We need a diode sputter ion pump for people who build analysis chambers, small beamlines and electron-beam instruments. They want clean ultra-high vacuum with nothing moving, mostly against nitrogen and hydrogen. Speed for nitrogen should be 150 L/s at the inlet when fresh and still 130 L/s in settled service, with 1e-11 mbar reachable after a bake and 40,000 hours of life at 1e-6 mbar. We'd sell about 500 a year.

It goes into tight frames: no more than 450 mm wide, 170 mm deep and 400 mm from the mounting face up to the inlet face, and under 50 kg. The inlet is a standard CF100 flange, and the frames have four M8 screws on an 80 x 80 mm square underneath. Users bake at 350 °C with the magnets on and 450 °C with them off, and the pump must stay on the chamber while the magnets come off. Our controller gives up to +7 kV and 200 W. Its plug has an earthed shell that latches on a 19 mm barrel of 16 mm bore, in a groove 17 mm across and 2 mm wide. Inside that, an insulating sleeve slides over a 9 mm insulator, and the live pin is 3 mm. With the plug out, nobody may be able to touch a live part.

It has to reach the customer clean and still under vacuum. Worn insides must be renewable without cutting the pump open, and it stands in plain view, so the body should look finished. We have what any vacuum-equipment firm has: machining, sheet metal, welding, furnaces, a clean room and leak detectors, plus outside suppliers for castings, forgings, mouldings, ceramics, springs, magnets and plating.

---

**What the brief fixes**

The CF100 flange is 152 mm across with a 100 mm bore. That bore passes about 925 L/s of nitrogen (78.5 cm² x 11.8 L/s per cm²), so the inlet doesn't limit a 150 L/s pump. It does limit renewal: whatever wears must pass through it. The walls carry 1 bar from outside, also during a 450 °C bake. Live metal at 7 kV needs at least 3 mm to earth in vacuum, my own rule.

**Two flat pockets instead of one block or a cross**

Pumping comes from Penning cells: short tubes at high voltage between earthed titanium plates, with a magnetic field along their axes. I estimate that 116 cells, 18 mm across and 28 mm long, give 180 L/s fresh.

One block of ten columns would be 158 mm wide and couldn't leave through a 100 mm bore. Four pockets in a cross would make the pump as deep as it is wide, against a limit of 170 mm. So there are two elements of 58 cells, in flat pockets left and right of a central room under the inlet.

Each element has five staggered columns. Its cathodes are 84 mm wide and it is 49.8 mm thick, a diagonal of 97.7 mm. A sixth column would widen the anode to 95.9 mm, and cathodes that cover it would bring the diagonal to 108 mm. The cathodes stand 9 mm from the cells, which lets gas in from the room.

**Magnets that survive the bake and come off sideways**

Neodymium magnets lose their strength for good well below 300 °C. Strontium ferrite keeps it, at the price of thickness: 28.5 mm a pole. The pump is still only 132 mm deep over the yokes.

The poles stand 62.3 mm apart, and I estimate 0.14 T in the mean cell. That is 3.2 mWb through a 100 x 230 mm pole. A U of 6.35 mm mild steel alone would carry it at 1.8 T, close to saturation. Welding on a top and a foot of the same plate brings it to about 1.0 T before leakage.

Each yoke with its magnets weighs about 13 kg, so it slides on guides welded above and below the pocket, and four M6 screws from behind hold it. The body has its own feet and stays on the frame and the chamber. The magnets sit in stainless frames under thin screwed covers, so a knock can't shift them.

**A vacuum body from sheet**

A casting risks pores through a thin wall, and drawn shells need large tools for 500 pumps. Two identical half shells of 3.04 mm 304L are laser cut and bent instead. Floor and top are 4.76 mm plate; they enter the shells by 1 mm, which sets the pockets' width before welding.

The widest flat wall spans 123 mm. With its edges held, the stress is 0.5 x 0.1 MPa x (123/3.04)² = 82 MPa. 304L yields near 95 MPa at 450 °C, so this margin is thin. The bent corners give a little too, so the whole shell has to be worked out before release.

The neck is turned from heavy tube, 114 mm outside and 108 mm inside. It carries the inlet flange and a side stub with a CF16 port for the high voltage.

**Holding 7 kV inside a sputtering discharge**

Each anode hangs between four alumina stand-offs. Bare ceramic would soon be coated with titanium, so two nested steel cups shade each one: a live outer cup and an earthed inner cup, 4.0 mm apart.

The steel anode grows more than the titanium cathodes that set the brackets' distance, by about 0.8 mm at 450 °C (218 mm x 8.5e-6 per K x 430 K). The upper stand-offs therefore slide in their bracket against springs, each giving 14 N (4.1 N/mm x 3.5 mm).

A leaf spring of nickel alloy 625 on a wall lug puts its toe in a slot of one cathode. It shuts the element in, presses it to the floor and earths it.

**The feedthrough**

Alumina brazed straight into stainless would crack, because steel grows more than twice as much. A thin Kovar sleeve goes between, and a Kovar cap closes the inner end. The live cap clears the port's 16 mm bore by 3.5 mm.

The contact socket ends 14.5 mm down the ceramic's 5 mm bore, out of a finger's reach. The path over the ceramic in air is 14.5 + 2 + 24 = 40.5 mm. An M4 screw behind the neck takes the protective earth.

**Arriving under vacuum**

A valve would add a seat that can leak, to be used once. A blank flange with a brazed copper tube does the same: pump and bake through the tube, then pinch it shut. A soft cap guards the sharp edge.

**Processes at 500 a year**

Nothing here justifies large tooling. Shells, plates, cathodes, yokes, guides and covers are laser cut, and bent where needed, from a few gauges. Flanges, neck, sleeve, cap and socket are turned; each knife edge is cut in one chucking with its recess. Cells are sawn from one tube and spot welded in a jig. The shields are shallow draws. Ceramics are pressed and fired, with loads kept in compression. Screws in vacuum are silver plated against seizing. Magnets, copper gaskets, the vinyl cap and fasteners are bought.

**Order of assembly**

1. Weld stub, earth boss, flange and top plate to the neck, and the lugs to the shells. Join shells, floor and top, then add feet, guides and cover bosses. Leak test.
2. Build the elements aside. Lower each through the neck and slide it into its pocket. Once both are in, fix the retainers, then fit the leads.
3. Bolt on the feedthrough and clamp the leads to its pin. Bolt on the blank, evacuate, bake and pinch off.
4. Screw on the cover panels and neck trims. Slide on the loaded yokes, which then hide the cover screws, and fit the cap.

**Check against the brief**

- Fresh speed 150 L/s: estimated 180, to be tested.
- Settled speed 130 L/s: to be tested, and the weakest target. I estimate 155 with the cells saturated to three quarters of fresh speed, but about 120 if they fall to half, which would miss it and call for thicker magnets.
- Hydrogen: the titanium plates take it up, but the speed is still to be measured.
- 1e-11 mbar: to be tested.
- Life 40,000 h at 1e-6 mbar: to be tested. At 150 L/s that gas would bind about 85 g of titanium as nitride, out of 740 g fitted, but the plates wear in spots under the cells, whose depth has to be worked out.
- Size: met. 392 mm wide (limit 450), 152 mm deep over the flange (170), 354 mm to the inlet face (400). As shipped, with blank and cap, it is 425 mm high.
- Under 50 kg: met, 43 kg.
- CF100 inlet and four M8 on 80 x 80 mm: met.
- Plug: met across, at 19, 16, 17, 9 and 3 mm. The brief gives no depths, so the buyer must confirm the groove 4 mm and the socket 15 mm inside the barrel's mouth.
- Bake at 350 and 450 °C: to be tested, for the flat walls and for the anode springs, whose stainless wire may lose force when hot and must then give way to a nickel spring alloy; the lower stand-offs still carry the anode's weight.
- Magnets off with the pump in place: met only where each yoke has about 115 mm free beside it. A 450 mm frame closed at the sides leaves 29 mm, so there it is missed. Before release, either the buyer confirms that the sides of such frames can open, or the yokes must be redesigned to come off without that room.
- Supply of 7 kV: to be tested at full voltage. The live cap's 3.5 mm to earth keeps my 3 mm rule. How hot the plates get at 200 W isn't worked out yet.
- No live part in reach: met, 14.5 mm down a 5 mm bore.
- Arrives under vacuum: met by the pinched tube, with a leak test on each pump. Arriving clean still needs a washing plan for the parts.
- Renewal without cutting: met, through the inlet, but with only about 0.6 mm to spare beside the anode's contact tab, whose bend still needs a tolerance that fits.
- Finished look: met by the panels and trims.

One more weak spot: the corner cells see only about 0.09 T, so they miss the 0.1 T I want and will pump less than the rest. Thicker magnets would lift them, but each millimetre more on all four poles adds 0.45 kg of ferrite (12.8 kg / 28.5 mm) and makes the yokes deeper, with 7 kg left to the limit. What thickness brings the corners to 0.1 T has to be worked out with a field calculation of the whole yoke. The model still has these weak corner cells, and it still has the yokes that need free room beside them to come off.

design.py (build123d, millimetres) builds the pieces and their assembly, and ends with product, the parts list, where each made piece names the folder of its shop programs. Its other words: bodies: what moves as one, the first standing still; joins: how the copies of a body hold; flexible: thin and springy; order: each copy with the way it comes from, and how far; yearly: how many are made in a year; spec: the ratings, loads, sizes and flows of such a product; fills: oil, gas, sand, potting or vacuum in a vessel, not drawn. Part 1 of 2:

FILE: design.py
"""Diode sputter ion pump, 150 L/s, as shipped: blanked off and sealed under vacuum."""
from math import copysign, cos, dist, radians, sin, sqrt, tan
from types import SimpleNamespace

from build123d import *

# Sheet gauges and their inside bend radii
YOKE_T, YOKE_R = 6.35, 7.5
PLATE_T = 4.76  # body top, floor, lugs and magnet frames
WALL_T, WALL_R = 3.04, 10  # body shells and yoke guides
STRIP_T, STRIP_R = 1.21, 1.3  # brackets, rails, retainers and leads
COVER_T, COVER_R = 0.76, 1
SHIELD_T, SHIELD_R = 0.46, 1.5  # shields and magnet covers

# Outside
WIDTH, DEPTH, HEIGHT = 392, 132, 290
YOKE_X = 75  # the yokes' mouths
INLET_Z = 354
PORT_X, PORT_Z = 82, 310  # sealing face of the high-voltage port
EDGE = 0.4  # chamfer on turned rims
SEAT_PLAY, CUT_PLAY = 0.1, 0.4  # on the diameter of machined and of laser-cut seats
M3, M4, M6, M8 = (SimpleNamespace(d=d, pitch=pitch) for d, pitch in [(3, 0.5), (4, 0.7), (6, 1), (8, 1.25)])
M3_CLEAR, M4_CLEAR, SETTING = 3.4, 4.5, 2.5  # slots can be set over 2.5
M4_LOOSE, M6_LOOSE = 5, 7.5  # over welded bosses

# CF100 and CF16 knife-edge flanges (ISO 3669) and their copper gaskets
CF100 = SimpleNamespace(d=152, t=20, bore=100, holes=16, hole=8.4, circle=130.3, recess=120.6, knife=115.3, gasket=(101.8, 120.45))
CF16 = SimpleNamespace(d=34, t=7.5, bore=16, holes=6, hole=4.4, circle=27, recess=21.4, knife=18.3, gasket=(16.2, 21.25))
KNIFE_DEPTH, KNIFE_FLOOR, KNIFE_FLANK, KNIFE_SLOPE = 0.65, 1.2, 0.3, tan(radians(20))
KNIFE_LAND = 0.65  # the knife's flank ends in a flat as wide as the tool, sunk clear of the gasket
GASKET_T = 2
NOTCH_W, NOTCH_DEPTH = 1.6, 1.3  # leak-test notch
LINE_W, LINE_DEPTH, INLET_LINE, BLANK_LINE = 0.5, 0.3, 7.5, 9.5  # turned line round each rim
WASHER_T, WAVE_WASHER_T, M3_NUT_H = 1.6, 0.5, 2.4

# Vacuum body: a central room with a flat pocket on each side
BOSS_L, BOSS_D = 8, 10
COVER_X = YOKE_X - 1.5
ROOM_X, ROOM_Y = COVER_X - COVER_T - BOSS_L, 64
POCKET_X, POCKET_Y = 178.5, 29.2  # the round corners stop the cathodes, and keep the anode 7 off the end wall
FOOT_X, FOOT_W, FOOT_L, FOOT_H, MOUNT_PITCH = 40, 20, 104, 10, 80  # the body stands without its yokes, and mounts on four M8
FLOOR_Z, BODY_TOP = FOOT_H + PLATE_T, HEIGHT - FOOT_H
WELD_ROOT = 1  # top and floor enter the shells so far: they gauge the pockets, and leave an open corner whose root is fused through
SHELL_H = BODY_TOP - PLATE_T - FLOOR_Z + 2 * WELD_ROOT

# Yoke guides: a T above and below each pocket carries the yoke as it slides on, and takes its screws from behind
GUIDE_FROM, GUIDE_W, WING_X, GUIDE_PLAY = YOKE_X + 1, 40, 136, 1
WING_W = DEPTH - 2 * YOKE_T - GUIDE_PLAY
RAMP_X, RAMP_L, RAMP_H, RAMP_R, RAMP_SIDE = 176, 12, 2.5, 4, 5
WINDOW_X, WINDOW_L, WINDOW_W = 152, 22, 36  # the guide is welded in this window and along its stem
BLOCK_X, BLOCK_W, BLOCK_H, BLOCK_L = (146, 163), 12, 10, 12
BLOCK_Z = BODY_TOP + WALL_T - BLOCK_H / 2 - HEIGHT / 2  # from the yoke's middle

# Neck, side stub and pinch-off tube
NECK_D, NECK_BORE, NECK_SEAT, NECK_SPIGOT_D, NECK_SPIGOT_L = 114, 108, 5, 111, 2
FLARE_D, FLARE_R, FLARE_LAND = 120, 20, 7.5
FLARE_H = FLARE_LAND + sqrt(FLARE_R**2 - (FLARE_R - (FLARE_D - NECK_D) / 2) ** 2)
NECK_H = INLET_Z - CF100.t + NECK_SEAT - BODY_TOP
STUB_D, STUB_L, BLEND_D, BLEND_L = 19, 29, 21.5, 3
STUB_SEAT = PORT_X - NECK_D / 2  # the stub's flared foot stops on the neck
STUB_TUBE = [(STUB_D / 2, CF16.t), (STUB_D / 2, STUB_SEAT - BLEND_L), (BLEND_D / 2, STUB_SEAT - EDGE), (BLEND_D / 2, STUB_SEAT), (STUB_D / 2, STUB_SEAT), (STUB_D / 2, STUB_L)]
TUBE_D, TUBE_WALL, TUBE_SEAT = 19, 1.5, 8
TUBE_TAIL = 100  # allowance on the sawn tube: it leads to the pumping station, and falls away at the pinch-off
PINCH_FROM, PINCH_TO, TUBE_H, PINCH_W, PINCH_TURN = 27, 46, 49, 28, 74  # three heights above the blank flange, a width and an angle
CAP_FROM, CAP_TOP, CAP_MOUTH = 24, 51, TUBE_D - 0.6
CAP_SECTIONS = [(CAP_FROM, 21, 21), (29, 22, 20), (35, 25, 15), (41, 28, 10), (46, 30.5, 7), (49.5, 30, 6), (CAP_TOP, 26, 3)]  # height, width, thickness

# Pumping element: 58 Penning cells at +7 kV between two earthed titanium plates. Two give about 180 L/s of nitrogen
# at the inlet when fresh, and 155 with the cells saturated to three quarters. Each passes the inlet's bore for renewal
CELL_D, CELL_WALL, CELL_L, CELL_GAP = 18, 0.5, 28, 9
COLUMNS, ROWS = 5, 12
COLUMN_PITCH = CELL_D * sin(radians(60))
CELLS = [((c - (COLUMNS - 1) / 2) * COLUMN_PITCH, (r - (ROWS - 1 - c % 2) / 2) * CELL_D) for c in range(COLUMNS) for r in range(ROWS - c % 2)]
RAIL_L, RAIL_W, RAIL_Z = 72, 14, ROWS * CELL_D / 2
TAB_X, TAB_L, TAB_HOLE, TAB_ANGLE = 41.5, 10, 6.2, 46  # the tab faces the inlet, so that a T-handle key 200 long reaches its screw
TAB = Pos(-TAB_X, 0, STRIP_T / 2) * Rot(Y=-TAB_ANGLE) * Pos(X=-TAB_HOLE)
STANDOFF_D, STANDOFF_L, SPIGOT_D, SPIGOT_L, SPIGOT_HOLE = 10, 11, 6.7, 3.5, 7
INNER_CUP, OUTER_CUP = (17, 6), (26, 7.5)  # across, high: the live outer cup is closed toward the cells and overlaps the earthed inner one
POST_H = STANDOFF_L + 2 * SHIELD_T
# A spring on each upper stand-off seats the anode with 14 N, and takes up the cells' tolerance and 0.8 of growth at 450 C
SPRING_D, SPRING_WIRE, SPRING_COILS, SPRING_FREE, SPRING_L = 10, 1, 3, 12, 8.5
BRACKET_L, BRACKET_W, BRACKET_H, BRACKET_HOLE = 78, CELL_L + 2 * CELL_GAP, 11.5, 7.5
BRACKET_Z = RAIL_Z + 2 * STRIP_T + POST_H + SPRING_L / 2
CATHODE_W, CATHODE_H, CATHODE_T, CATHODE_PITCH, COUNTERSINK_D = 84, 2 * (BRACKET_Z + 2.5), 1.9, 64, 6
EYE_D, EYE_PITCH, EYE_Z = 5, 73, -94  # a hook in these low eyes slides the element without tipping it
ELEMENT_X, ELEMENT_Z = 128, FLOOR_Z + CATHODE_H / 2
ANODE_Z = ELEMENT_Z - SPRING_L / 2

# Retainer: a leaf spring on a lug of the room's wall, with its toe in a slot of one cathode
SLOT_Z, SLOT_H, SLOT_DEPTH = 30, 3, 4  # above the cathode's middle
LUG_X, LUG_Y, LUG_W, LUG_EDGE, LUG_PITCH = 12, 35, 30, 6, 16
RETAINER_Y, RETAINER_W, RETAINER_KNEE, RETAINER_R, RETAINER_L = 21, 24, 18, 3, 60.5
RETAINER_SLOPE, RETAINER_FREE = 10, 5  # it is bent 5 degrees further than it sits, and presses with 28 N, three times the element's weight
TOE_W, TOE_L, TAPER_FROM = 4.5, 20, 6
TAPER = [(TAPER_FROM, RETAINER_W), (RETAINER_L - TOE_L, TOE_W), (RETAINER_L, TOE_W), (RETAINER_L, RETAINER_W)]
ARM = Pos(RETAINER_KNEE, 0, STRIP_T / 2) * Rot(Y=RETAINER_SLOPE)
LUG_Z = ELEMENT_Z + SLOT_Z - SLOT_H / 2 + RETAINER_L * sin(radians(RETAINER_SLOPE))

# High-voltage feedthrough, measured outward from its sealing face. The plug's earthed shell latches in the barrel and closes the
# controller's interlock on it; its insulating sleeve slides over the ceramic, and its 3 mm pin enters the socket deep inside this
BARREL_D, BARREL_BORE, BARREL_L = 19, 16, 41
LATCH_D, LATCH_FROM, LATCH_W = 17, 35, 2  # groove for the plug's latch
CERAMIC_D, CERAMIC_BORE, CERAMIC_TO = 9, 5, 40.5
TAIL_D, CERAMIC_FROM, COLLAR_D, COLLAR_FROM, COLLAR_TO = 8, -13, 10.2, 10, 12.5
SLEEVE_D, SLEEVE_WALL, SLEEVE_END = 12, 0.5, 16.5
SLEEVE_STEP = COLLAR_TO + SLEEVE_WALL
LEDGE_BORE, LEDGE_TO = 11, SLEEVE_STEP + 1  # stops the sleeve in the shell
LIP_D, RELIEF_W, RELIEF_DEPTH = SLEEVE_D + SEAT_PLAY + 2 * SLEEVE_WALL, 1.6, 4  # a groove leaves a weld lip as thin as the sleeve
CUP_D, CUP_L, CUP_FLOOR, HUB_D, HUB_L, HUB_THREAD, HUB_DRILL = 9, 3, 1, 6.5, 16, 6, 8  # sealing cap
SOCKET_D, SOCKET_END, STUD_L, UNDERCUT_D, UNDERCUT_W = 4.5, 26, 5, 2.3, 1.3
SOCKET_L = SOCKET_END - CERAMIC_FROM
SOCKET_MOUTH, SOCKET_BORE, SOCKET_DEPTH, SLIT_W, SLIT_L = 3.8, 2.8, 12, 0.5, 11
CHAMBER_D, CHAMBER_FROM, CHAMBER_TO = 3.2, 2, 8.5  # behind the fingers' tips, from the mouth
PIN_D, PIN_THREAD, PIN_SEAT, PIN_FROM = 3, 15, 5, -PORT_X - 8
PIN_L = CERAMIC_FROM - HUB_L + PIN_SEAT - PIN_FROM
LEAD_W, LEAD_FOOT = 10, 17
LEAD_EYE = Pos(ELEMENT_X, 0, ANODE_Z + RAIL_Z) * TAB * Pos(Z=STRIP_T)

# Magnets: two ferrite blocks a pole, north facing south across each pocket, 0.14 T in the mean cell (0.09 at the corners).
# They slide flat into a frame that is open toward the yoke's mouth, and a screwed cover cages them
MAGNET_W, MAGNET_H, MAGNET_T, MAGNET_Z = 100, 115, 28.5, 143.5
FRAME_W, FRAME_RAIL, FRAME_PLAY = 4, 9.5, 0.6
POLE_W, POLE_H = MAGNET_W + FRAME_PLAY, 2 * MAGNET_H + FRAME_PLAY
STITCH_L, STITCH_DEPTH, STITCH_PITCH = 12, 4, 36  # notches that hold the frame's welds, clear of magnets and bosses
CAGE_W, CAGE_PITCH, CAGE_HOLE = POLE_W - 2 * COVER_R, 70, 5.5

# Cover: a front and a back panel, whose lips carry a trim plate each side of the neck
PANEL_FROM, PANEL_LIP, PANEL_SIDE, SIDE_FROM, SIDE_TO = 1, 6, 28, 6, HEIGHT - 3
COVER_SCREW_Y, COVER_SCREW_Z = 44, (25, 266)
TRIM_X, TRIM_Y, TRIM_R, EAR_W = 7, DEPTH / 2 - COVER_R - COVER_T, 60, 16


def mirrored(half):
    """A line that is symmetric about its second axis, from its right half."""
    return [(-u, v) for u, v in reversed(half)] + half


def along(place, length):
    """The (x, z) that lies so far along a place's own x axis."""
    point = (place * Pos(X=length)).position
    return point.X, point.Z


# Middle lines of the bent sheets
SHELL_LINE = mirrored([(x - WALL_T / 2, y - WALL_T / 2) for x, y in [(ROOM_X, ROOM_Y), (ROOM_X, POCKET_Y), (POCKET_X, POCKET_Y), (POCKET_X, WALL_T / 2)]])
YOKE_LINE = [(x, y) for y, x in mirrored([((DEPTH - YOKE_T) / 2, (WIDTH - YOKE_T) / 2), ((DEPTH - YOKE_T) / 2, YOKE_X)])]
BRACKET_LINE = mirrored([((BRACKET_W - STRIP_T) / 2, STRIP_T / 2), ((BRACKET_W - STRIP_T) / 2, BRACKET_H)])
CONTACT_LINE = [along(TAB, TAB_HOLE - TAB_L), along(TAB, TAB_HOLE), (RAIL_L / 2, STRIP_T / 2)]
HEEL_X, HEEL_Z = along(LEAD_EYE, -LEAD_FOOT)
KNEE_Z = HEEL_Z + (HEEL_X - STRIP_T / 2) / tan(radians(TAB_ANGLE))
LEAD_LINE = [(STRIP_T / 2, PORT_Z + LEAD_W / 2), (STRIP_T / 2, KNEE_Z), (HEEL_X, HEEL_Z), along(LEAD_EYE, LEAD_W / 2)]
RETAINER_LINE = [(-LUG_W / 2, STRIP_T / 2), along(ARM, 0), along(ARM, RETAINER_L)]
GUIDE_LINE = [(GUIDE_FROM, WALL_T / 2), (RAMP_X, WALL_T / 2), (RAMP_X + RAMP_L, WALL_T / 2 - RAMP_H)]
CAGE_Y, CAGE_Z = (POLE_H + SHIELD_T) / 2, MAGNET_T + SHIELD_T / 2
CAGE_LINE = mirrored([(CAGE_Y, CAGE_Z), (CAGE_Y, PLATE_T + SHIELD_T / 2), (POLE_H / 2 + FRAME_RAIL, PLATE_T + SHIELD_T / 2)])
STOP_LINE = [(CAGE_W / 2, CAGE_Z), (-(POLE_W + SHIELD_T) / 2, CAGE_Z), (-(POLE_W + SHIELD_T) / 2, MAGNET_T / 2)]
STOP_W = POLE_H - 2 * COVER_R
PANEL_LINE = mirrored([(COVER_X - COVER_T / 2, COVER_T / 2), (COVER_X - COVER_T / 2, PANEL_SIDE)])
LIP_LINE = [(COVER_T / 2, PANEL_FROM), (COVER_T / 2, HEIGHT - 1.5 * COVER_T), (PANEL_LIP, HEIGHT - 1.5 * COVER_T)]
TRIM_LINE = [(TRIM_X, HEIGHT - COVER_T / 2), (COVER_X + COVER_T / 2, HEIGHT - COVER_T / 2), (COVER_X + COVER_T / 2, COVER_SCREW_Z[1] - EAR_W / 2)]
SKIRT_Z = BODY_TOP + WALL_T + 0.5  # the trim's skirt clears the yoke guide
ON_BASE = (Align.CENTER, Align.CENTER, Align.MIN)


def bent_section(line, t, r):
    """The section of a sheet of thickness t, bent at inside radius r along its middle line."""
    with BuildSketch() as section:
        with BuildLine():
            FilletPolyline(*line, radius=r + t / 2)
        trace(line_width=t)
    return section.sketch


def turned(profile):
    """The solid that a closed profile of (radius, z) sweeps about z."""
    with BuildPart() as piece:
        with BuildSketch(Plane.XZ):
            Polygon(*profile, align=None)
        revolve(axis=Axis.Z)
    return piece.part


def knife_edge(cf):
    """Floor, tip, flank, land and mouth of a CF recess; the flange lies above z = 0."""
    tip, wall = cf.knife / 2, cf.recess / 2
    root = KNIFE_DEPTH + (wall - KNIFE_LAND - tip) * KNIFE_SLOPE
    land = [(wall, root)] if root > KNIFE_FLOOR else [(wall - KNIFE_LAND, KNIFE_FLOOR), (wall, KNIFE_FLOOR)]
    return [(tip - KNIFE_FLANK, KNIFE_FLOOR), (tip, KNIFE_DEPTH), (wall - KNIFE_LAND, root), *land, (wall, 0)]


def flange_rim(cf):
    return [(cf.d / 2 - EDGE, 0), (cf.d / 2, EDGE), (cf.d / 2, cf.t - EDGE), (cf.d / 2 - EDGE, cf.t)]


def bolt_circle(cf):
    """The holes straddle the y axis."""
    return PolarLocations(cf.circle / 2, cf.holes, 90 + 180 / cf.holes)


def large_flange(inside, line):
    with BuildPart() as flange:
        add(turned(knife_edge(CF100) + flange_rim(CF100) + inside))
        with BuildSketch(Plane.XZ), Locations((CF100.d / 2, line)):
            Rectangle(2 * LINE_DEPTH, LINE_W)
        revolve(axis=Axis.Z, mode=Mode.SUBTRACT)
        with bolt_circle(CF100):
            Hole(CF100.hole / 2)
        with BuildSketch():
            Rectangle(NOTCH_W, CF100.d + 2)
            Circle(CF100.recess / 2 - EDGE, mode=Mode.SUBTRACT)
        extrude(amount=NOTCH_DEPTH, mode=Mode.SUBTRACT)
    return flange.part


def make_inlet_flange():
    seat, bore, ledge = (NECK_D + SEAT_PLAY) / 2, CF100.bore / 2, CF100.t - NECK_SEAT
    return large_flange([(seat, CF100.t), (seat, ledge), (bore, ledge), (bore, KNIFE_FLOOR)], INLET_LINE)


def make_blank_flange():
    seat, bore, ledge = (TUBE_D + SEAT_PLAY) / 2, TUBE_D / 2 - TUBE_WALL, CF100.t - TUBE_SEAT
    return large_flange([(seat, CF100.t), (seat, ledge), (bore, ledge), (bore, KNIFE_FLOOR)], BLANK_LINE)


def make_neck():
    wall, bore, spigot, foot = NECK_D / 2, NECK_BORE / 2, NECK_SPIGOT_D / 2, FLARE_D / 2
    with BuildPart() as neck:
        with BuildSketch(Plane.XZ):
            with BuildLine():
                Polyline((wall, FLARE_H), (wall, NECK_H), (bore, NECK_H), (bore, -NECK_SPIGOT_L), (spigot, -NECK_SPIGOT_L), (spigot, 0), (foot, 0), (foot, FLARE_LAND))
                RadiusArc((foot, FLARE_LAND), (wall, FLARE_H), FLARE_R)
            make_face()
        revolve(axis=Axis.Z)
        with BuildSketch(Plane.YZ), Locations((0, PORT_Z - BODY_TOP)):
            Circle((STUB_D + SEAT_PLAY) / 2)
        extrude(amount=foot, mode=Mode.SUBTRACT)
    return neck.part


def make_side_stub():
    with BuildPart() as stub:
        add(turned(knife_edge(CF16) + flange_rim(CF16) + STUB_TUBE + [(CF16.bore / 2, STUB_L), (CF16.bore / 2, KNIFE_FLOOR)]))
        with bolt_circle(CF16):
            Hole(M4.d / 2)
    return stub.part


def make_body_shell():
    with BuildPart() as shell:
        extrude(bent_section(SHELL_LINE, WALL_T, WALL_R), SHELL_H, dir=(0, 0, 1))
    return shell.part


def make_body_floor():
    with BuildPart() as floor:
        with BuildSketch() as plan:
            Rectangle(2 * (ROOM_X - WALL_T), 2 * (ROOM_Y - WALL_T))
            Rectangle(2 * (POCKET_X - WALL_T), 2 * (POCKET_Y - WALL_T))
            corners = plan.vertices().sort_by_distance((0, 0, 0))
            fillet(corners[4:], WALL_R)
            fillet(plan.vertices().sort_by_distance((0, 0, 0))[:4], WALL_R + WALL_T)
        extrude(amount=PLATE_T)
    return floor.part


def make_body_top():
    with BuildPart() as top:
        add(make_body_floor())
        Hole((NECK_SPIGOT_D + CUT_PLAY) / 2)
    return top.part


def mount_holes():
    return GridLocations(0, MOUNT_PITCH, 1, 2)


def make_body_foot():
    with BuildPart() as foot:
        Box(FOOT_W, FOOT_L, FOOT_H, align=ON_BASE)
        with mount_holes():
            Hole(M8.d / 2)
    return foot.part


def guide_plan(end):
    """The guide's outline as far as x = end. Both wings are notched for bosses, so that it serves above and below."""
    with BuildSketch() as plan:
        half = [(WING_W / 2 - RAMP_SIDE, end), (WING_W / 2, RAMP_X), (WING_W / 2, WING_X), (GUIDE_W / 2, WING_X), (GUIDE_W / 2, GUIDE_FROM)]
        Polygon(*[(x, y) for y, x in mirrored(half)], align=None)
        with Locations(*[(x, 0) for x in BLOCK_X]), GridLocations(0, WING_W, 1, 2):
            Rectangle(BLOCK_W + CUT_PLAY, 2 * BLOCK_L, mode=Mode.SUBTRACT)
        with Locations((WINDOW_X, 0)):
            RectangleRounded(WINDOW_L, WINDOW_W, 5, mode=Mode.SUBTRACT)
    return plan.sketch


def make_yoke_guide():
    with BuildPart() as guide:
        extrude(Plane.XZ * bent_section(GUIDE_LINE, WALL_T, RAMP_R), DEPTH / 2, both=True)
        extrude(guide_plan(guide.part.bounding_box().max.X), 2 * WALL_T, both=True, mode=Mode.INTERSECT)
    return guide.part


def make_yoke_boss():
    with BuildPart() as boss:
        Box(BLOCK_W, BLOCK_H, BLOCK_L, align=ON_BASE)
        Hole(M6.d / 2)
    return boss.part


def make_cover_boss():
    with BuildPart() as boss:
        Cylinder(BOSS_D / 2, BOSS_L, align=ON_BASE)
        chamfer(boss.edges().sort_by(Axis.Z)[-1], EDGE)
        Hole(M4.d / 2)
    return boss.part


def lug_holes():
    return GridLocations(LUG_PITCH, 0, 2, 1)


def make_wall_lug():
    with BuildPart() as lug:  # tapped through, so that no gas is trapped under the screws
        with BuildSketch(), Locations((0, -LUG_EDGE)):
            Rectangle(LUG_W, ROOM_Y - WALL_T - LUG_Y + LUG_EDGE, align=(Align.CENTER, Align.MIN))
        extrude(amount=PLATE_T)
        with lug_holes():
            Hole(M4.d / 2)
    return lug.part


def make_anode_cell():
    with BuildPart() as cell:
        Cylinder(CELL_D / 2, CELL_L)
        Hole(CELL_D / 2 - CELL_WALL)
    return cell.part


def standoff_places():
    return GridLocations(2 * COLUMN_PITCH, 0, 2, 1)


def make_anode_rail():
    with BuildPart() as rail:
        Box(RAIL_L, RAIL_W, STRIP_T, align=ON_BASE)
        with standoff_places():
            Hole(SPIGOT_HOLE / 2)
    return rail.part


def make_contact_rail():
    with BuildPart() as rail:
        extrude(Plane.XZ * bent_section(CONTACT_LINE, STRIP_T, STRIP_R), RAIL_W / 2, both=True)
        with standoff_places():
            Hole(SPIGOT_HOLE / 2)
        with Locations(TAB):
            Hole(M3_CLEAR / 2)
    return rail.part


def standoff(outer_spigot):
    with BuildPart() as piece:
        with Locations((0, 0, -SPIGOT_L)):
            Cylinder(SPIGOT_D / 2, SPIGOT_L + STANDOFF_L + outer_spigot, align=ON_BASE)
        chamfer(piece.edges().filter_by(GeomType.CIRCLE), EDGE)
        Cylinder(STANDOFF_D / 2, STANDOFF_L, align=ON_BASE)
    return piece.part


def make_standoff_insulator():
    return standoff(SPIGOT_L)


def make_sliding_insulator():
    """The upper stand-off: its long spigot carries the spring and slides in the bracket."""
    return standoff(SPIGOT_L + SPRING_L)


def cup(d, height):
    with BuildPart() as shield:
        Cylinder(d / 2, height, align=ON_BASE)
        fillet(shield.edges().sort_by(Axis.Z)[0], SHIELD_R + SHIELD_T)
        offset(amount=-SHIELD_T, openings=shield.faces().sort_by(Axis.Z)[-1])
        Hole(SPIGOT_HOLE / 2)
    return shield.part


def make_sputter_shield():
    return cup(*INNER_CUP)


def make_anode_shield():
    return cup(*OUTER_CUP)


def make_anode_spring():
    with BuildPart() as spring:
        Cylinder(SPRING_D / 2, SPRING_L, align=ON_BASE)
        Hole(SPRING_D / 2 - SPRING_WIRE)
    return spring.part


def make_bracket():
    with BuildPart() as bracket:
        extrude(Plane.YZ * bent_section(BRACKET_LINE, STRIP_T, STRIP_R), BRACKET_L / 2, both=True)
        with standoff_places():
            Hole(SPIGOT_HOLE / 2)
        with Locations(Plane.XZ * Pos(0, BRACKET_HOLE)), GridLocations(CATHODE_PITCH, 0, 2, 1):
            Hole(M3_CLEAR / 2)
    return bracket.part


def cathode_holes():
    return GridLocations(CATHODE_PITCH, 2 * (BRACKET_Z - BRACKET_HOLE), 2, 2)


def make_cathode():
    with BuildPart() as cathode:
        with BuildSketch():
            RectangleRounded(CATHODE_W, CATHODE_H, 2)
            with Locations((0, SLOT_Z)), GridLocations(CATHODE_W, 0, 2, 1):
                Rectangle(2 * SLOT_DEPTH, SLOT_H, mode=Mode.SUBTRACT)
            with Locations((0, EYE_Z)), GridLocations(EYE_PITCH, 0, 2, 1):
                Circle(EYE_D / 2, mode=Mode.SUBTRACT)
        extrude(amount=CATHODE_T)
        with Locations((0, 0, CATHODE_T)), cathode_holes():
            CounterSinkHole(M3_CLEAR / 2, COUNTERSINK_D / 2, counter_sink_angle=90)
    return cathode.part


def make_retainer():
    """Its toe shuts the element in its pocket, presses it to the floor and earths it."""
    with BuildPart() as retainer:
        extrude(Plane.XZ * bent_section(RETAINER_LINE, STRIP_T, RETAINER_R), RETAINER_W, dir=(0, 1, 0))
        with BuildSketch(Plane(ARM)):
            Polygon(*TAPER, align=None)
        extrude(amount=STRIP_T, both=True, mode=Mode.SUBTRACT)
        with BuildSketch(), Locations((0, LUG_Y - RETAINER_Y)), lug_holes():
            SlotCenterToCenter(SETTING, M4_CLEAR)
        extrude(amount=STRIP_T, mode=Mode.SUBTRACT)
    return retainer.part


def make_anode_lead():
    with BuildPart() as lead:
        extrude(Plane.XZ * bent_section(LEAD_LINE, STRIP_T, STRIP_R), LEAD_W / 2, both=True)
        with Locations(LEAD_EYE):
            Hole(M3_CLEAR / 2, STRIP_T)
        with BuildSketch(Plane.YZ), Locations((0, PORT_Z)):
            SlotCenterToCenter(SETTING, M3_CLEAR, rotation=90)
        extrude(amount=STRIP_T, mode=Mode.SUBTRACT)
    return lead.part


def make_feedthrough_shell():
    barrel, bore, seat = BARREL_D / 2, BARREL_BORE / 2, (SLEEVE_D + SEAT_PLAY) / 2
    mouth = [(barrel, CF16.t), (barrel, BARREL_L - EDGE), (barrel - EDGE, BARREL_L), (bore, BARREL_L)]
    ledge = [(bore, LEDGE_TO), (LEDGE_BORE / 2, LEDGE_TO), (LEDGE_BORE / 2, SLEEVE_STEP), (seat, SLEEVE_STEP)]
    with BuildPart() as shell:
        add(turned(knife_edge(CF16) + flange_rim(CF16) + mouth + ledge + [(seat, KNIFE_FLOOR)]))
        with BuildSketch():
            Circle(LIP_D / 2 + RELIEF_W)
            Circle(LIP_D / 2, mode=Mode.SUBTRACT)
        extrude(amount=RELIEF_DEPTH, mode=Mode.SUBTRACT)
        with Locations((0, 0, LATCH_FROM)):
            Cylinder(LATCH_D / 2, LATCH_W, align=ON_BASE, mode=Mode.SUBTRACT)
        with bolt_circle(CF16):
            Hole(CF16.hole / 2)
    return shell.part


def make_feedthrough_insulator():
    """Shrouds the socket, with 40 mm of creepage in air; in vacuum the sleeve shades it from sputtered metal."""
    with BuildPart() as insulator:
        for d, start, end in [(TAIL_D, CERAMIC_FROM, COLLAR_FROM), (COLLAR_D, COLLAR_FROM, COLLAR_TO), (CERAMIC_D, COLLAR_TO, CERAMIC_TO)]:
            with Locations((0, 0, start)):
                Cylinder(d / 2, end - start, align=ON_BASE)
        Hole(CERAMIC_BORE / 2)
    return insulator.part


def make_sealing_sleeve():
    """Brazed against the ceramic's collar, and edge welded to the shell's lip; the 11 mm of thin wall between take up the growth in a bake."""
    lip, seat, w = SLEEVE_D / 2, (CERAMIC_D + SEAT_PLAY) / 2, SLEEVE_WALL
    return turned([(lip, KNIFE_FLOOR), (lip, SLEEVE_STEP), (seat + w, SLEEVE_STEP), (seat + w, SLEEVE_END),
                   (seat, SLEEVE_END), (seat, COLLAR_TO), (lip - w, COLLAR_TO), (lip - w, KNIFE_FLOOR)])


def make_sealing_cap():
    """Shuts the ceramic's inner end. The socket screws into one blind hole, and the pin is brazed to the bottom of the other."""
    seat, thread, core, pin = (TAIL_D + SEAT_PLAY) / 2, M3.d / 2, (M3.d - M3.pitch) / 2, (PIN_D + SEAT_PLAY) / 2
    air = [(0, -HUB_DRILL), (core, -HUB_DRILL), (core, -HUB_THREAD), (thread, -HUB_THREAD), (thread, 0), (seat, 0), (seat, CUP_L)]
    outside = [(CUP_D / 2, CUP_L), (CUP_D / 2, -CUP_FLOOR), (HUB_D / 2, -CUP_FLOOR), (HUB_D / 2, EDGE - HUB_L), (HUB_D / 2 - EDGE, -HUB_L)]
    return turned(air + outside + [(pin, -HUB_L), (pin, PIN_SEAT - HUB_L), (0, PIN_SEAT - HUB_L)])


def make_contact_socket():
    """The plug's 3 mm pin spreads the four fingers, which press on it with 5 N each."""
    with BuildPart() as socket:
        add(turned([(0, -STUD_L), (M3.d / 2 - EDGE, -STUD_L), (M3.d / 2, EDGE - STUD_L), (M3.d / 2, -UNDERCUT_W), (UNDERCUT_D / 2, -UNDERCUT_W),
                    (UNDERCUT_D / 2, 0), (SOCKET_D / 2, 0), (SOCKET_D / 2, SOCKET_L), (0, SOCKET_L)]))
        with Locations((0, 0, SOCKET_L - CHAMBER_TO)):
            Cylinder(CHAMBER_D / 2, CHAMBER_TO - CHAMBER_FROM, align=ON_BASE, mode=Mode.SUBTRACT)
        with Locations((0, 0, SOCKET_L)):
            CounterSinkHole(SOCKET_BORE / 2, SOCKET_MOUTH / 2, SOCKET_DEPTH, counter_sink_angle=90)
            with PolarLocations(0, 2, angular_range=180):
                Box(2 * SOCKET_D, SLIT_W, 2 * SLIT_L, mode=Mode.SUBTRACT)
    return socket.part


def make_feedthrough_pin():
    with BuildPart() as pin:  # stainless like its leads and nuts, so that a bake leaves them tight; a third nut locks them
        Cylinder(PIN_D / 2, PIN_L, align=ON_BASE)
    return pin.part


def pinched(wall):
    """The outside of the pinched tube, or with a wall the room inside it."""
    with BuildPart() as form:
        with BuildSketch(Plane.XY.offset(PINCH_FROM)) as round_end:
            Circle(TUBE_D / 2 - wall)
        with BuildSketch(Plane.XY.offset(PINCH_TO)) as flat_end:
            Ellipse(PINCH_W / 2 - wall, max(TUBE_WALL - wall, 0.2))
        loft()
        extrude(round_end.sketch, -TUBE_SEAT - PINCH_FROM)
        if not wall:
            extrude(flat_end.sketch, TUBE_H - PINCH_TO)
    return form.part


def make_pinch_tube():
    with BuildPart() as tube:  # the cold weld's sharp edge is drawn blunt
        add(pinched(0))
        add(pinched(TUBE_WALL), mode=Mode.SUBTRACT)
    return tube.part


def make_yoke():
    with BuildPart() as yoke:
        extrude(bent_section(YOKE_LINE, YOKE_T, YOKE_R), HEIGHT / 2 - YOKE_T, both=True)
        with Locations(*[Pos(x, DEPTH / 2, z) * Rot(X=-90) for x in BLOCK_X for z in (-BLOCK_Z, BLOCK_Z)]):
            Hole(M6_LOOSE / 2, YOKE_T)
    return yoke.part


def make_yoke_top():
    with BuildPart() as top:
        with BuildSketch() as plan:
            with Locations((YOKE_X, 0)):
                Rectangle(WIDTH / 2 - YOKE_X, DEPTH, align=(Align.MIN, Align.CENTER))
            fillet(plan.vertices().group_by(Axis.X)[-1], YOKE_R + YOKE_T)
        extrude(amount=YOKE_T)
    return top.part


def cage_holes():
    return GridLocations(CAGE_PITCH, POLE_H + 2 * CAGE_HOLE, 2, 2)


def make_magnet_frame():
    with BuildPart() as frame:
        with BuildSketch():
            with Locations((FRAME_W / 2, 0)):
                RectangleRounded(POLE_W + FRAME_W, POLE_H + 2 * FRAME_RAIL, 2)
            Rectangle(POLE_W, POLE_H, mode=Mode.SUBTRACT)
            with GridLocations(STITCH_PITCH, POLE_H + 2 * FRAME_RAIL, 2, 2):
                Rectangle(STITCH_L, 2 * STITCH_DEPTH, mode=Mode.SUBTRACT)
        extrude(amount=PLATE_T)
        with cage_holes():
            Hole(M3.d / 2)
    return frame.part


def make_magnet_cover():
    with BuildPart() as cover:
        extrude(Plane.YZ * bent_section(CAGE_LINE, SHIELD_T, COVER_R), CAGE_W / 2, both=True)
        extrude(Plane.XZ * bent_section(STOP_LINE, SHIELD_T, COVER_R), STOP_W / 2, both=True)
        with cage_holes():
            Hole(M3_CLEAR / 2)
    return cover.part


def make_cover_panel():
    with BuildPart() as panel:
        extrude(Pos(Z=SIDE_FROM) * bent_section(PANEL_LINE, COVER_T, COVER_R), SIDE_TO - SIDE_FROM, dir=(0, 0, 1))
        extrude(Plane.YZ * bent_section(LIP_LINE, COVER_T, COVER_R), COVER_X - COVER_R - COVER_T, both=True)
        with Locations(*[Plane.YZ * Pos(DEPTH / 2 - COVER_SCREW_Y, z) for z in COVER_SCREW_Z]):
            Hole(M4_LOOSE / 2)
    return panel.part


def make_neck_trim():
    with BuildPart() as trim:
        extrude(Plane.XZ * bent_section(TRIM_LINE, COVER_T, COVER_R), TRIM_Y, both=True)
        with Locations((TRIM_X, 0, HEIGHT)):
            Hole(TRIM_R)
        with BuildSketch():  # below the skirt only two ears stay
            Rectangle(WIDTH, DEPTH)
            with GridLocations(0, 2 * COVER_SCREW_Y, 1, 2):
                Rectangle(WIDTH, EAR_W, mode=Mode.SUBTRACT)
        extrude(amount=SKIRT_Z, mode=Mode.SUBTRACT)
        with Locations(Plane.YZ * Pos(0, COVER_SCREW_Z[1])), GridLocations(2 * COVER_SCREW_Y, 0, 2, 1):
            Hole(M4_LOOSE / 2)
    return trim.part


# Bought parts
def make_gasket(cf):
    """A copper ring, with the bite of both knife edges."""
    bore, rim, tip, face = cf.gasket[0] / 2, cf.gasket[1] / 2, cf.knife / 2, GASKET_T / 2
    bite = face - KNIFE_DEPTH
    side = [(bore, face), (tip - KNIFE_FLANK * bite / (KNIFE_FLOOR - KNIFE_DEPTH), face), (tip, KNIFE_DEPTH), (tip + bite / KNIFE_SLOPE, face), (rim - 0.15, face), (rim, face - 0.15)]
    return turned(side + [(r, -z) for r, z in reversed(side)])


def make_cap():
    with BuildPart() as cap:
        for z, width, thickness in CAP_SECTIONS:
            with BuildSketch(Plane.XY.offset(z)):
                Ellipse(width / 2, thickness / 2)
        loft()
        add(pinched(0), mode=Mode.SUBTRACT)
        with BuildSketch(Plane.XY.offset(CAP_FROM)):  # the mouth is stretched over the tube
            Circle(TUBE_D / 2 + 0.3)
            Circle(CAP_MOUTH / 2, mode=Mode.SUBTRACT)
        extrude(amount=PINCH_FROM - CAP_FROM)
    return cap.part


def make_magnet():
    with BuildPart() as magnet:
        Box(MAGNET_W, MAGNET_H, MAGNET_T, align=ON_BASE)
        chamfer(magnet.edges(), 1)
    return magnet.part


def make_flange_bolt():
    with BuildPart() as bolt:  # M8 x 50, twelve-point head 8 across flats
        add(turned([(0, -50), (3.4, -50), (4, -49.4), (4, 0), (6.3, 0), (6.3, 1.8), (4, 3.2), (0, 3.2)]))
        with BuildSketch():
            for turn in (0, 30):
                RegularPolygon(4.05, 6, major_radius=False, rotation=turn)
        extrude(amount=8.5)
    return bolt.part


def make_washer(bore, d, t):
    with BuildPart() as washer:
        Cylinder(d / 2, t, align=ON_BASE)
        Hole(bore / 2)
    return washer.part


def make_nut(d, flats, height):
    with BuildPart() as nut:  # ISO 4032
        Cylinder(0.58 * flats, height, align=ON_BASE)
        chamfer(nut.edges().filter_by(GeomType.CIRCLE), 0.09 * flats)
        with BuildSketch():
            RegularPolygon(flats / 2, 6, major_radius=False, rotation=30)
        extrude(amount=height, mode=Mode.INTERSECT)
        Hole(d / 2)
    return nut.part


def socket_screw(d, length, head, key):
    """head: its outline from the shank to the top."""
    top = head[-1][1]
    with BuildPart() as screw:
        add(turned([(0, -length), (0.4 * d, -length), (d / 2, 0.1 * d - length), *head, (0, top)]))
        with BuildSketch(Plane.XY.offset(top)):
            RegularPolygon(key / 2, 6, major_radius=False)
        extrude(amount=-0.6 * key, mode=Mode.SUBTRACT)
    return screw.part


def make_cap_screw(d, length, head, key):  # ISO 4762
    return socket_screw(d, length, [(d / 2, 0), (head / 2, 0), (head / 2, 0.9 * d), (0.45 * head, d)], key)


def make_button_screw(d, length, head, key):  # ISO 7380
    return socket_screw(d, length, [(d / 2, 0), (head / 2, 0), (head / 2, 0.1 * d), (0.75 * d, 0.35 * d), (0.42 * d, 0.55 * d)], key)


def make_countersunk_screw(d, length, head, key):  # DIN 7991
    return socket_screw(d, length, [(d / 2, (d - head) / 2), (head / 2, 0)], key)

if __name__ == "__main__":
    sides, ends, flip = [Rot(), Rot(Z=180)], [Rot(), Rot(X=180)], Rot(X=180)
    inlet, port = Pos(Z=INLET_Z), Pos(PORT_X, 0, PORT_Z) * Rot(Y=90)
    pinch = inlet * Pos(Z=CF100.t) * Rot(Z=PINCH_TURN)
    elements = [side * Pos(ELEMENT_X, 0, ELEMENT_Z) for side in sides]
    anodes = [side * Pos(ELEMENT_X, 0, ANODE_Z) for side in sides]
    brackets = [e * end * Pos(Z=BRACKET_Z) * flip for e in elements for end in ends]
    upper_posts, lower_posts = ([a * end * at * Pos(Z=RAIL_Z + STRIP_T) for a in anodes for at in standoff_places()] for end in ends)
    cathodes = [e * side * Rot(X=90) * Pos(Z=BRACKET_W / 2) for e in elements for side in sides]
    poles = [side * Pos(ELEMENT_X, 0, MAGNET_Z) * end * Rot(X=90) * Pos(Z=YOKE_T - DEPTH / 2) for side in sides for end in ends]
    guides = [Pos(0, GUIDE_PLAY / 2, HEIGHT / 2) * side * end * Pos(Z=BODY_TOP - HEIGHT / 2) for side in sides for end in ends]
    yokes = [Pos(Z=HEIGHT / 2) * Rot(Y=turn) for turn in (0, 180)]
    cover_seats = [side * Pos(COVER_X, y, z) * Rot(Y=90) for z in COVER_SCREW_Z for side in sides for y in (-COVER_SCREW_Y, COVER_SCREW_Y)]
    yoke_seats = [yoke * Pos(x, DEPTH / 2, z) * Rot(X=-90) for yoke, s in zip(yokes, (1, -1)) for z in (s * BLOCK_Z, -s * BLOCK_Z) for x in BLOCK_X]
    lugs = [side * Pos(LUG_X, LUG_Y, LUG_Z) for side in sides]
    earth = Pos(0, NECK_D / 2, PORT_Z) * Rot(X=-90)  # terminal for the protective earth, behind the neck
    small_nut = make_nut(3, 5.5, M3_NUT_H)

    assembly = Compound(children=[
        Pos(Z=FOOT_H) * make_body_floor(),  # Body floor-1
        *[side * Pos(Z=FLOOR_Z - WELD_ROOT) for side in sides] * make_body_shell(),  # Body shell
        Pos(Z=BODY_TOP - PLATE_T) * make_body_top(),  # Body top-1
        Pos(Z=BODY_TOP) * make_neck(),  # Neck-1
        inlet * flip * make_inlet_flange(),  # Inlet flange-1
        port * flip * make_side_stub(),  # Side stub-1
        *[side * Pos(X=FOOT_X) for side in sides] * make_body_foot(),  # Body foot
        *guides * make_yoke_guide(),  # Yoke guide
        *[at * Pos(Z=-YOKE_T - BLOCK_L) for at in yoke_seats] * make_yoke_boss(),  # Yoke boss
        *[at * Pos(Z=-COVER_T - BOSS_L) for at in cover_seats] * make_cover_boss(),  # Cover boss
        *[at * Pos(Z=-PLATE_T) for at in lugs] * make_wall_lug(),  # Wall lug
        earth * make_cover_boss(),  # Earth boss-1
        earth * Pos(Z=BOSS_L) * make_washer(4.3, 9, WAVE_WASHER_T),  # Earth washer-1
        earth * Pos(Z=BOSS_L + WAVE_WASHER_T) * make_cap_screw(4, 6, 7, 3),  # Earth screw-1
        *[a * Pos(x, 0, z) * Rot(X=90) for a in anodes for x, z in CELLS] * make_anode_cell(),  # Anode cell
        *[a * flip * Pos(Z=RAIL_Z) for a in anodes] * make_anode_rail(),  # Anode rail
        *[a * Pos(Z=RAIL_Z) for a in anodes] * make_contact_rail(),  # Contact rail
        *[a * Pos(Z=RAIL_Z) * TAB * flip * Pos(Z=STRIP_T / 2) for a in anodes] * small_nut,  # Tab nut
        *[at * Pos(Z=SHIELD_T) for at in lower_posts] * make_standoff_insulator(),  # Standoff insulator
        *[at * Pos(Z=SHIELD_T) for at in upper_posts] * make_sliding_insulator(),  # Sliding insulator
        *(upper_posts + lower_posts) * make_anode_shield(),  # Anode shield
        *[at * Pos(Z=POST_H) * flip for at in upper_posts + lower_posts] * make_sputter_shield(),  # Sputter shield
        *[at * Pos(Z=POST_H) for at in upper_posts] * make_anode_spring(),  # Anode spring
        *brackets * make_bracket(),  # Bracket
        *cathodes * make_cathode(),  # Cathode
        *[c * at * Pos(Z=CATHODE_T) for c in cathodes for at in cathode_holes()] * make_countersunk_screw(3, 6, COUNTERSINK_D, 2),  # Cathode screw
        *[c * at * flip * Pos(Z=STRIP_T) for c in cathodes for at in cathode_holes()] * small_nut,  # Cathode nut
        *[at * Pos(Y=RETAINER_Y - LUG_Y) for at in lugs] * make_retainer(),  # Retainer
        *[lug * at * Pos(Z=STRIP_T) for lug in lugs for at in lug_holes()] * make_cap_screw(4, 6, 7, 3),  # Retainer screw
        *sides * make_anode_lead(),  # Anode lead
        *[side * LEAD_EYE * Pos(Z=STRIP_T / 2) for side in sides] * make_cap_screw(3, 5, 5.5, 2.5),  # Tab screw
        port * make_gasket(CF16),  # Port gasket-1
        port * make_feedthrough_shell(),  # Feedthrough shell-1
        port * make_feedthrough_insulator(),  # Feedthrough insulator-1
        port * make_sealing_sleeve(),  # Sealing sleeve-1
        port * Pos(Z=CERAMIC_FROM) * make_sealing_cap(),  # Sealing cap-1
        port * Pos(Z=CERAMIC_FROM) * make_contact_socket(),  # Contact socket-1
        port * Pos(Z=PIN_FROM) * make_feedthrough_pin(),  # Feedthrough pin-1
        *[Pos(x, 0, PORT_Z) * Rot(Y=90) for x in (STRIP_T, -STRIP_T - M3_NUT_H, -STRIP_T - 2 * M3_NUT_H)] * small_nut,  # Pin nut
        *[port * at * Pos(Z=CF16.t) for at in bolt_circle(CF16)] * make_cap_screw(4, 20, 7, 3),  # Port screw
        inlet * make_gasket(CF100),  # Inlet gasket-1
        inlet * make_blank_flange(),  # Blank flange-1
        pinch * make_pinch_tube(),  # Pinch tube-1
        pinch * make_cap(),  # Cap-1
        *[inlet * at * Pos(Z=CF100.t) for at in bolt_circle(CF100)] * make_washer(8.4, 15, WASHER_T),  # Washer
        *[inlet * at * Pos(Z=CF100.t + WASHER_T) for at in bolt_circle(CF100)] * make_flange_bolt(),  # Flange bolt
        *[inlet * at * flip * Pos(Z=CF100.t) for at in bolt_circle(CF100)] * make_nut(8, 13, 6.8),  # Flange nut
        *[side * Pos(Y=-DEPTH / 2) for side in sides] * make_cover_panel(),  # Cover panel
        *sides * make_neck_trim(),  # Neck trim
        *(cover_seats[:4] + [at * Pos(Z=COVER_T) for at in cover_seats[4:]]) * make_button_screw(4, 6, 7.6, 2.5),  # Cover screw
        *yokes * make_yoke(),  # Yoke
        *[side * Pos(Z=HEIGHT - YOKE_T) for side in sides] * make_yoke_top(),  # Yoke top
        *sides * make_yoke_top(),  # Yoke foot
        *poles * make_magnet_frame(),  # Magnet frame
        *[pole * at for pole in poles for at in GridLocations(0, MAGNET_H, 1, 2)] * make_magnet(),  # Magnet
        *poles * make_magnet_cover(),  # Magnet cover
        *[pole * at * Pos(Z=PLATE_T + SHIELD_T) for pole in poles for at in cage_holes()] * make_button_screw(3, 4, 5.7, 2),  # Magnet screw
        *yoke_seats * make_button_screw(6, 16, 10.5, 4),  # Yoke screw
    ])


STAINLESS, KOVAR, ALUMINA, SILVER = "stainless steel 304L", "nickel alloy Kovar", "ceramic Al2O3", "silver plated"
UP, DOWN, RIGHT, LEFT, BACK, FRONT = [0, 0, 1], [0, 0, -1], [1, 0, 0], [-1, 0, 0], [0, 1, 0], [0, -1, 0]


def made(material, finish, *names, **more):
    return {name: {"folder": name.lower().replace(" ", "_"), "material": material, "finish": finish, **more} for name in names}


def fastener(size, finish="stainless"):
    return {"bought": size, "material": "stainless steel 304", "finish": finish}


def copies(name, count, lot=1):
    """The names of the first, second, ... lot of so many copies."""
    return [f"{name}-{(lot - 1) * count + i + 1}" for i in range(count)]


def put(names, way, travel):
    return {"put": [names] if isinstance(names, str) else names, "from": way, "travel": travel}


def group(name, first, *steps):
    return {"group": name, "steps": [{"put": [first]}, *steps]}


def side_joins(n):
    """Element n is spot welded, its tab nut tacked; yoke n is welded outside and dressed flush, its frames stitched on with 309L filler."""
    cells = list(zip(copies("Anode cell", len(CELLS), n), CELLS))
    welds = [(a, b) for i, (a, p) in enumerate(cells) for b, q in cells[:i] if dist(p, q) < 1.01 * CELL_D]
    welds += [(f"{'Contact' if z > 0 else 'Anode'} rail-{n}", cell) for cell, (_, z) in cells if abs(z) == RAIL_Z - CELL_D / 2]
    welds += [(f"Tab nut-{n}", f"Contact rail-{n}")]
    welds += [(boss, f"Yoke guide-{k}") for k in (2 * n - 1, 2 * n) for boss in copies("Yoke boss", 2, k)]
    welds += [(name, f"Yoke-{n}") for name in [f"Yoke top-{n}", f"Yoke foot-{n}", *copies("Magnet frame", 2, n)]]
    return [[a, b, "weld"] for a, b in welds] + [[name, f"Yoke-{n}", "magnet"] for name in copies("Magnet", 4, n)]


def element_steps(n, s):
    """Element n is built aside, lowered through the neck and slid into the pocket on side s."""
    cells = copies("Anode cell", len(CELLS), n)
    steps = [put(cell, BACK, 30) for cell in cells[1:]]
    steps += [group(f"tab {n}", f"Contact rail-{n}", put(f"Tab nut-{n}", [s, 0, 0], 10)), put(f"@tab {n}", UP, 30), put(f"Anode rail-{n}", DOWN, 10)]
    steps += [put(copies(name, 2, n), UP, 25) for name in ("Anode shield", "Sliding insulator", "Sputter shield", "Anode spring")]
    steps += [put(copies(name, 2, lot), DOWN, 25) for name, lot in [("Anode shield", n + 2), ("Standoff insulator", n), ("Sputter shield", n + 2)]]
    steps += [put(f"Bracket-{2 * n - 1}", UP, 20), put(f"Bracket-{2 * n}", DOWN, 20)]
    for k, y in (2 * n - 1, -s), (2 * n, s):
        steps += [put(f"Cathode-{k}", [0, y, 0], 10), put(copies("Cathode screw", 4, k), [0, y, 0], 12)]
        steps += [{"put": copies("Cathode nut", 2, lot), "path": [[0, -4 * y, 0], [16 * x, 0, 0]]} for lot, x in [(2 * k - 1, y), (2 * k, -y)]]
    return [group(f"element {n}", cells[0], *steps),
            {"put": [f"@element {n}"], "path": [[-s * ELEMENT_X, 0, 0], [0, 0, INLET_Z]]}]


def fixing_steps(n, s):
    return [{"put": [f"Retainer-{n}"], "path": [[-s * 2, 0, 0], [-s * 3, 0, 0.6], [0, 0, 15], [-s * 38, -s * 29, 0], [0, 0, INLET_Z - LUG_Z]]},
            put(copies("Retainer screw", 2, n), UP, INLET_Z - LUG_Z + 10)]


def lead_steps(n, s):
    return [{"put": [f"Anode lead-{n}"], "path": [[0, 13, 0], [-s * 42, 0, 0], [0, 0, 130]]},
            put(f"Tab screw-{n}", [-s * sin(radians(TAB_ANGLE)), 0, cos(radians(TAB_ANGLE))], 175)]


def guide_steps(k, s, end):
    return [group(f"guide {k}", f"Yoke guide-{k}", put(copies("Yoke boss", 2, k), BACK, 15)), {"put": [f"@guide {k}"], "path": [[0, 0, 2 * end], [120 * s, 0, 0]]}]


def yoke_steps(n, s):
    """Yoke n is welded and painted, takes its magnets, and slides over the pocket on side s."""
    poles, mouth = [(2 * n - 1, -s), (2 * n, s)], [-s, 0, 0]
    steps = [put(copies("Magnet frame", 2, n), mouth, 120), put(f"Yoke top-{n}", UP, 10), put(f"Yoke foot-{n}", DOWN, 10)]
    for k, y in poles:
        steps += [put(name, mouth, 120) for name in [*copies("Magnet", 2, k), f"Magnet cover-{k}"]]
        steps += [{"put": copies("Magnet screw", 4, k), "path": [[0, 10 * y, 0], [-s * 120, 0, 0]]}]
    return [group(f"yoke {n}", f"Yoke-{n}", *steps), put(f"@yoke {n}", [s, 0, 0], 130), put(copies("Yoke screw", 4, n), BACK, 20)]


SHELL_BOSSES = {"Body shell-1": [f"Cover boss-{k}" for k in (2, 3, 6, 7)], "Body shell-2": [f"Cover boss-{k}" for k in (1, 4, 5, 8)]}
TIG_WELDS = {  # the neck's seams from inside; the body's with full penetration on argon backing; bosses, lugs, feet and guides by fillets, in a jig
    "Neck-1": ["Side stub-1", "Inlet flange-1", "Body top-1", "Earth boss-1"],
    "Body floor-1": [*copies("Body shell", 2), *copies("Body foot", 2), "Yoke guide-2", "Yoke guide-4"],
    "Body top-1": [*copies("Body shell", 2), "Yoke guide-1", "Yoke guide-3"],
    "Body shell-1": ["Body shell-2", "Wall lug-1", *SHELL_BOSSES["Body shell-1"]],
    "Body shell-2": ["Wall lug-2", *SHELL_BOSSES["Body shell-2"]],
    "Feedthrough shell-1": ["Sealing sleeve-1"],
}

product = {
    "name": "Diode sputter ion pump 150 L/s",
    "yearly": 500,
    "pieces": {
        **made(STAINLESS, "stainless", "Body floor", "Body shell", "Body top", "Neck", "Inlet flange", "Side stub", "Yoke boss", "Cover boss",
               "Body foot", "Yoke guide", "Wall lug", "Anode cell", "Anode rail", "Contact rail", "Sputter shield", "Anode shield", "Bracket",
               "Anode lead", "Feedthrough shell", "Feedthrough pin", "Blank flange", "Cover panel", "Neck trim", "Magnet cover"),
        **made(STAINLESS, "stainless", "Earth boss", folder="cover_boss"),
        **made("nickel alloy 625", "nickel", "Retainer"),  # spring strip, cold rolled to a yield of 1000 MPa
        **made("stainless steel 316", "stainless", "Anode spring"),
        **made("nickel alloy 625", "gold", "Contact socket"),
        **made("titanium grade 2", "titanium", "Cathode"),
        **made(ALUMINA, "white ceramic", "Standoff insulator", "Sliding insulator", "Feedthrough insulator"),
        **made(KOVAR, "nickel", "Sealing sleeve", "Sealing cap"),
        **made("copper OFHC", "copper", "Pinch tube", set=True),  # brazed in round and long, pinched off after pump-down and bake
        **made("mild steel S235", "black paint", "Yoke", "Yoke top"),
        **made("mild steel S235", "black paint", "Yoke foot", folder="yoke_top"),
        **made(STAINLESS, "black paint", "Magnet frame"),
        "Magnet": {"bought": f"ferrite block magnet Y33, ground to order {MAGNET_H} x {MAGNET_W} x {MAGNET_T}", "material": "ferrite magnet", "finish": "dark grey", "grams": 1605},
        "Inlet gasket": {"bought": "CF copper gasket CF100", "material": "copper OFHC", "finish": "copper", "grams": 58},
        "Port gasket": {"bought": "CF copper gasket CF16", "material": "copper OFHC", "finish": "copper", "grams": 2.5},
        "Cap": {"bought": "dip-moulded soft vinyl cap 19 x 27", "material": "PVC", "finish": "#b5202e plastic", "grams": 2, "flexible": True},  # plasticised and soft as rubber
        "Flange bolt": {**fastener("twelve-point flange bolt M8 x 50, A2-70, silver plated", SILVER), "grams": 24,
                        "threads": [{"male": True, "d": 8, "pitch": 1.25, "from": [0, 0, -22], "to": [0, 0, -50]}]},
        "Washer": fastener("small washer ISO 7092 M8, A2"),
        "Flange nut": fastener("ISO4032 M8"),
        "Earth screw": fastener("ISO4762 M4x6"),
        "Earth washer": fastener("DIN137 M4"),
        "Cover screw": fastener("ISO7380 M4x6"),
        "Magnet screw": fastener("ISO7380 M3x4"),
        "Yoke screw": fastener("ISO7380 M6x16"),
        # The screws of the seals and those in vacuum are silver plated, so that the bake doesn't seize them
        "Port screw": fastener("ISO4762 M4x20", SILVER),
        "Retainer screw": fastener("ISO4762 M4x6", SILVER),
        "Tab screw": fastener("ISO4762 M3x5", SILVER),
        "Cathode screw": {**fastener("countersunk socket screw DIN 7991 M3 x 6, A2, silver plated", SILVER), "grams": 0.4,
                          "threads": [{"male": True, "d": M3.d, "pitch": M3.pitch, "from": [0, 0, -2], "to": [0, 0, -6]}]},
        **{name: fastener("ISO4032 M3") for name in ("Tab nut", "Cathode nut", "Pin nut")},
    },
    "bodies": {"pump": []},
    "joins": [
        *[[other, name, "weld"] for name, others in TIG_WELDS.items() for other in others],
        *side_joins(1), *side_joins(2),
        ["Sealing sleeve-1", "Feedthrough insulator-1", "braze"],
        ["Sealing cap-1", "Feedthrough insulator-1", "braze"],
        ["Feedthrough pin-1", "Sealing cap-1", "braze"],
        ["Pinch tube-1", "Blank flange-1", "braze"],
        ["Cap-1", "Pinch tube-1", "press"],  # stretched on by hand, and caught under the flare of the pinch
    ],
    "order": [
        group("seal", "Feedthrough insulator-1", put("Sealing sleeve-1", RIGHT, 45), put("Sealing cap-1", LEFT, 10), put("Feedthrough pin-1", LEFT, 10)),
        group("feedthrough", "Feedthrough shell-1", put("@seal", LEFT, 50), put("Contact socket-1", RIGHT, 65), put("Pin nut-1", LEFT, 15)),
        group("blank", "Blank flange-1", put("Pinch tube-1", UP, 15)),
        group("neck", "Neck-1", put("Side stub-1", RIGHT, 10), put("Earth boss-1", BACK, 10), put("Inlet flange-1", UP, 10), put("Body top-1", DOWN, 10)),
        group("back", "Body shell-1", put("Wall lug-1", FRONT, 10)), group("front", "Body shell-2", put("Wall lug-2", BACK, 10)),
        {"put": ["Body floor-1"]},
        put("@back", BACK, 70), put("@front", FRONT, 70), put("@neck", UP, 10), put(copies("Body foot", 2), DOWN, 10),
        *guide_steps(1, 1, 1), *guide_steps(2, 1, -1), *guide_steps(3, -1, 1), *guide_steps(4, -1, -1),
        put(copies("Cover boss", 2, 1) + copies("Cover boss", 2, 3), RIGHT, 10), put(copies("Cover boss", 2, 2) + copies("Cover boss", 2, 4), LEFT, 10),
        *element_steps(1, 1), *element_steps(2, -1), *fixing_steps(1, 1), *fixing_steps(2, -1), *lead_steps(1, 1), *lead_steps(2, -1),
        put("Port gasket-1", RIGHT, 10), put("@feedthrough", RIGHT, 100), put(copies("Port screw", 6), RIGHT, 25), put("Pin nut-2", LEFT, 10), put("Pin nut-3", LEFT, 10),
        put("Inlet gasket-1", UP, 10), put("@blank", UP, 10),
        put(copies("Washer", 16), UP, 10), put(copies("Flange bolt", 16), UP, 55),
        *[{"put": [nut], "path": [[0, 0, -8.5], [0, copysign(20, at.position.Y), 0]]} for nut, at in zip(copies("Flange nut", 16), bolt_circle(CF100))],
        put("Cover panel-1", FRONT, 40), put("Cover panel-2", BACK, 40),
        *[{"put": [f"Neck trim-{n}"], "path": [[s * 59, 0, 0], [0, 0, 28], [s * 130, 0, 0]]} for n, s in [(1, 1), (2, -1)]],
        put(copies("Cover screw", 2, 1) + copies("Cover screw", 2, 3), RIGHT, 10), put(copies("Cover screw", 2, 2) + copies("Cover screw", 2, 4), LEFT, 10),
        *yoke_steps(1, 1), *yoke_steps(2, -1),
        put("Earth washer-1", BACK, 10), put("Earth screw-1", BACK, 10), put("Cap-1", UP, 30),
    ],
    "fills": [{"in": "Body floor-1", "of": "vacuum", "litres": 7}],
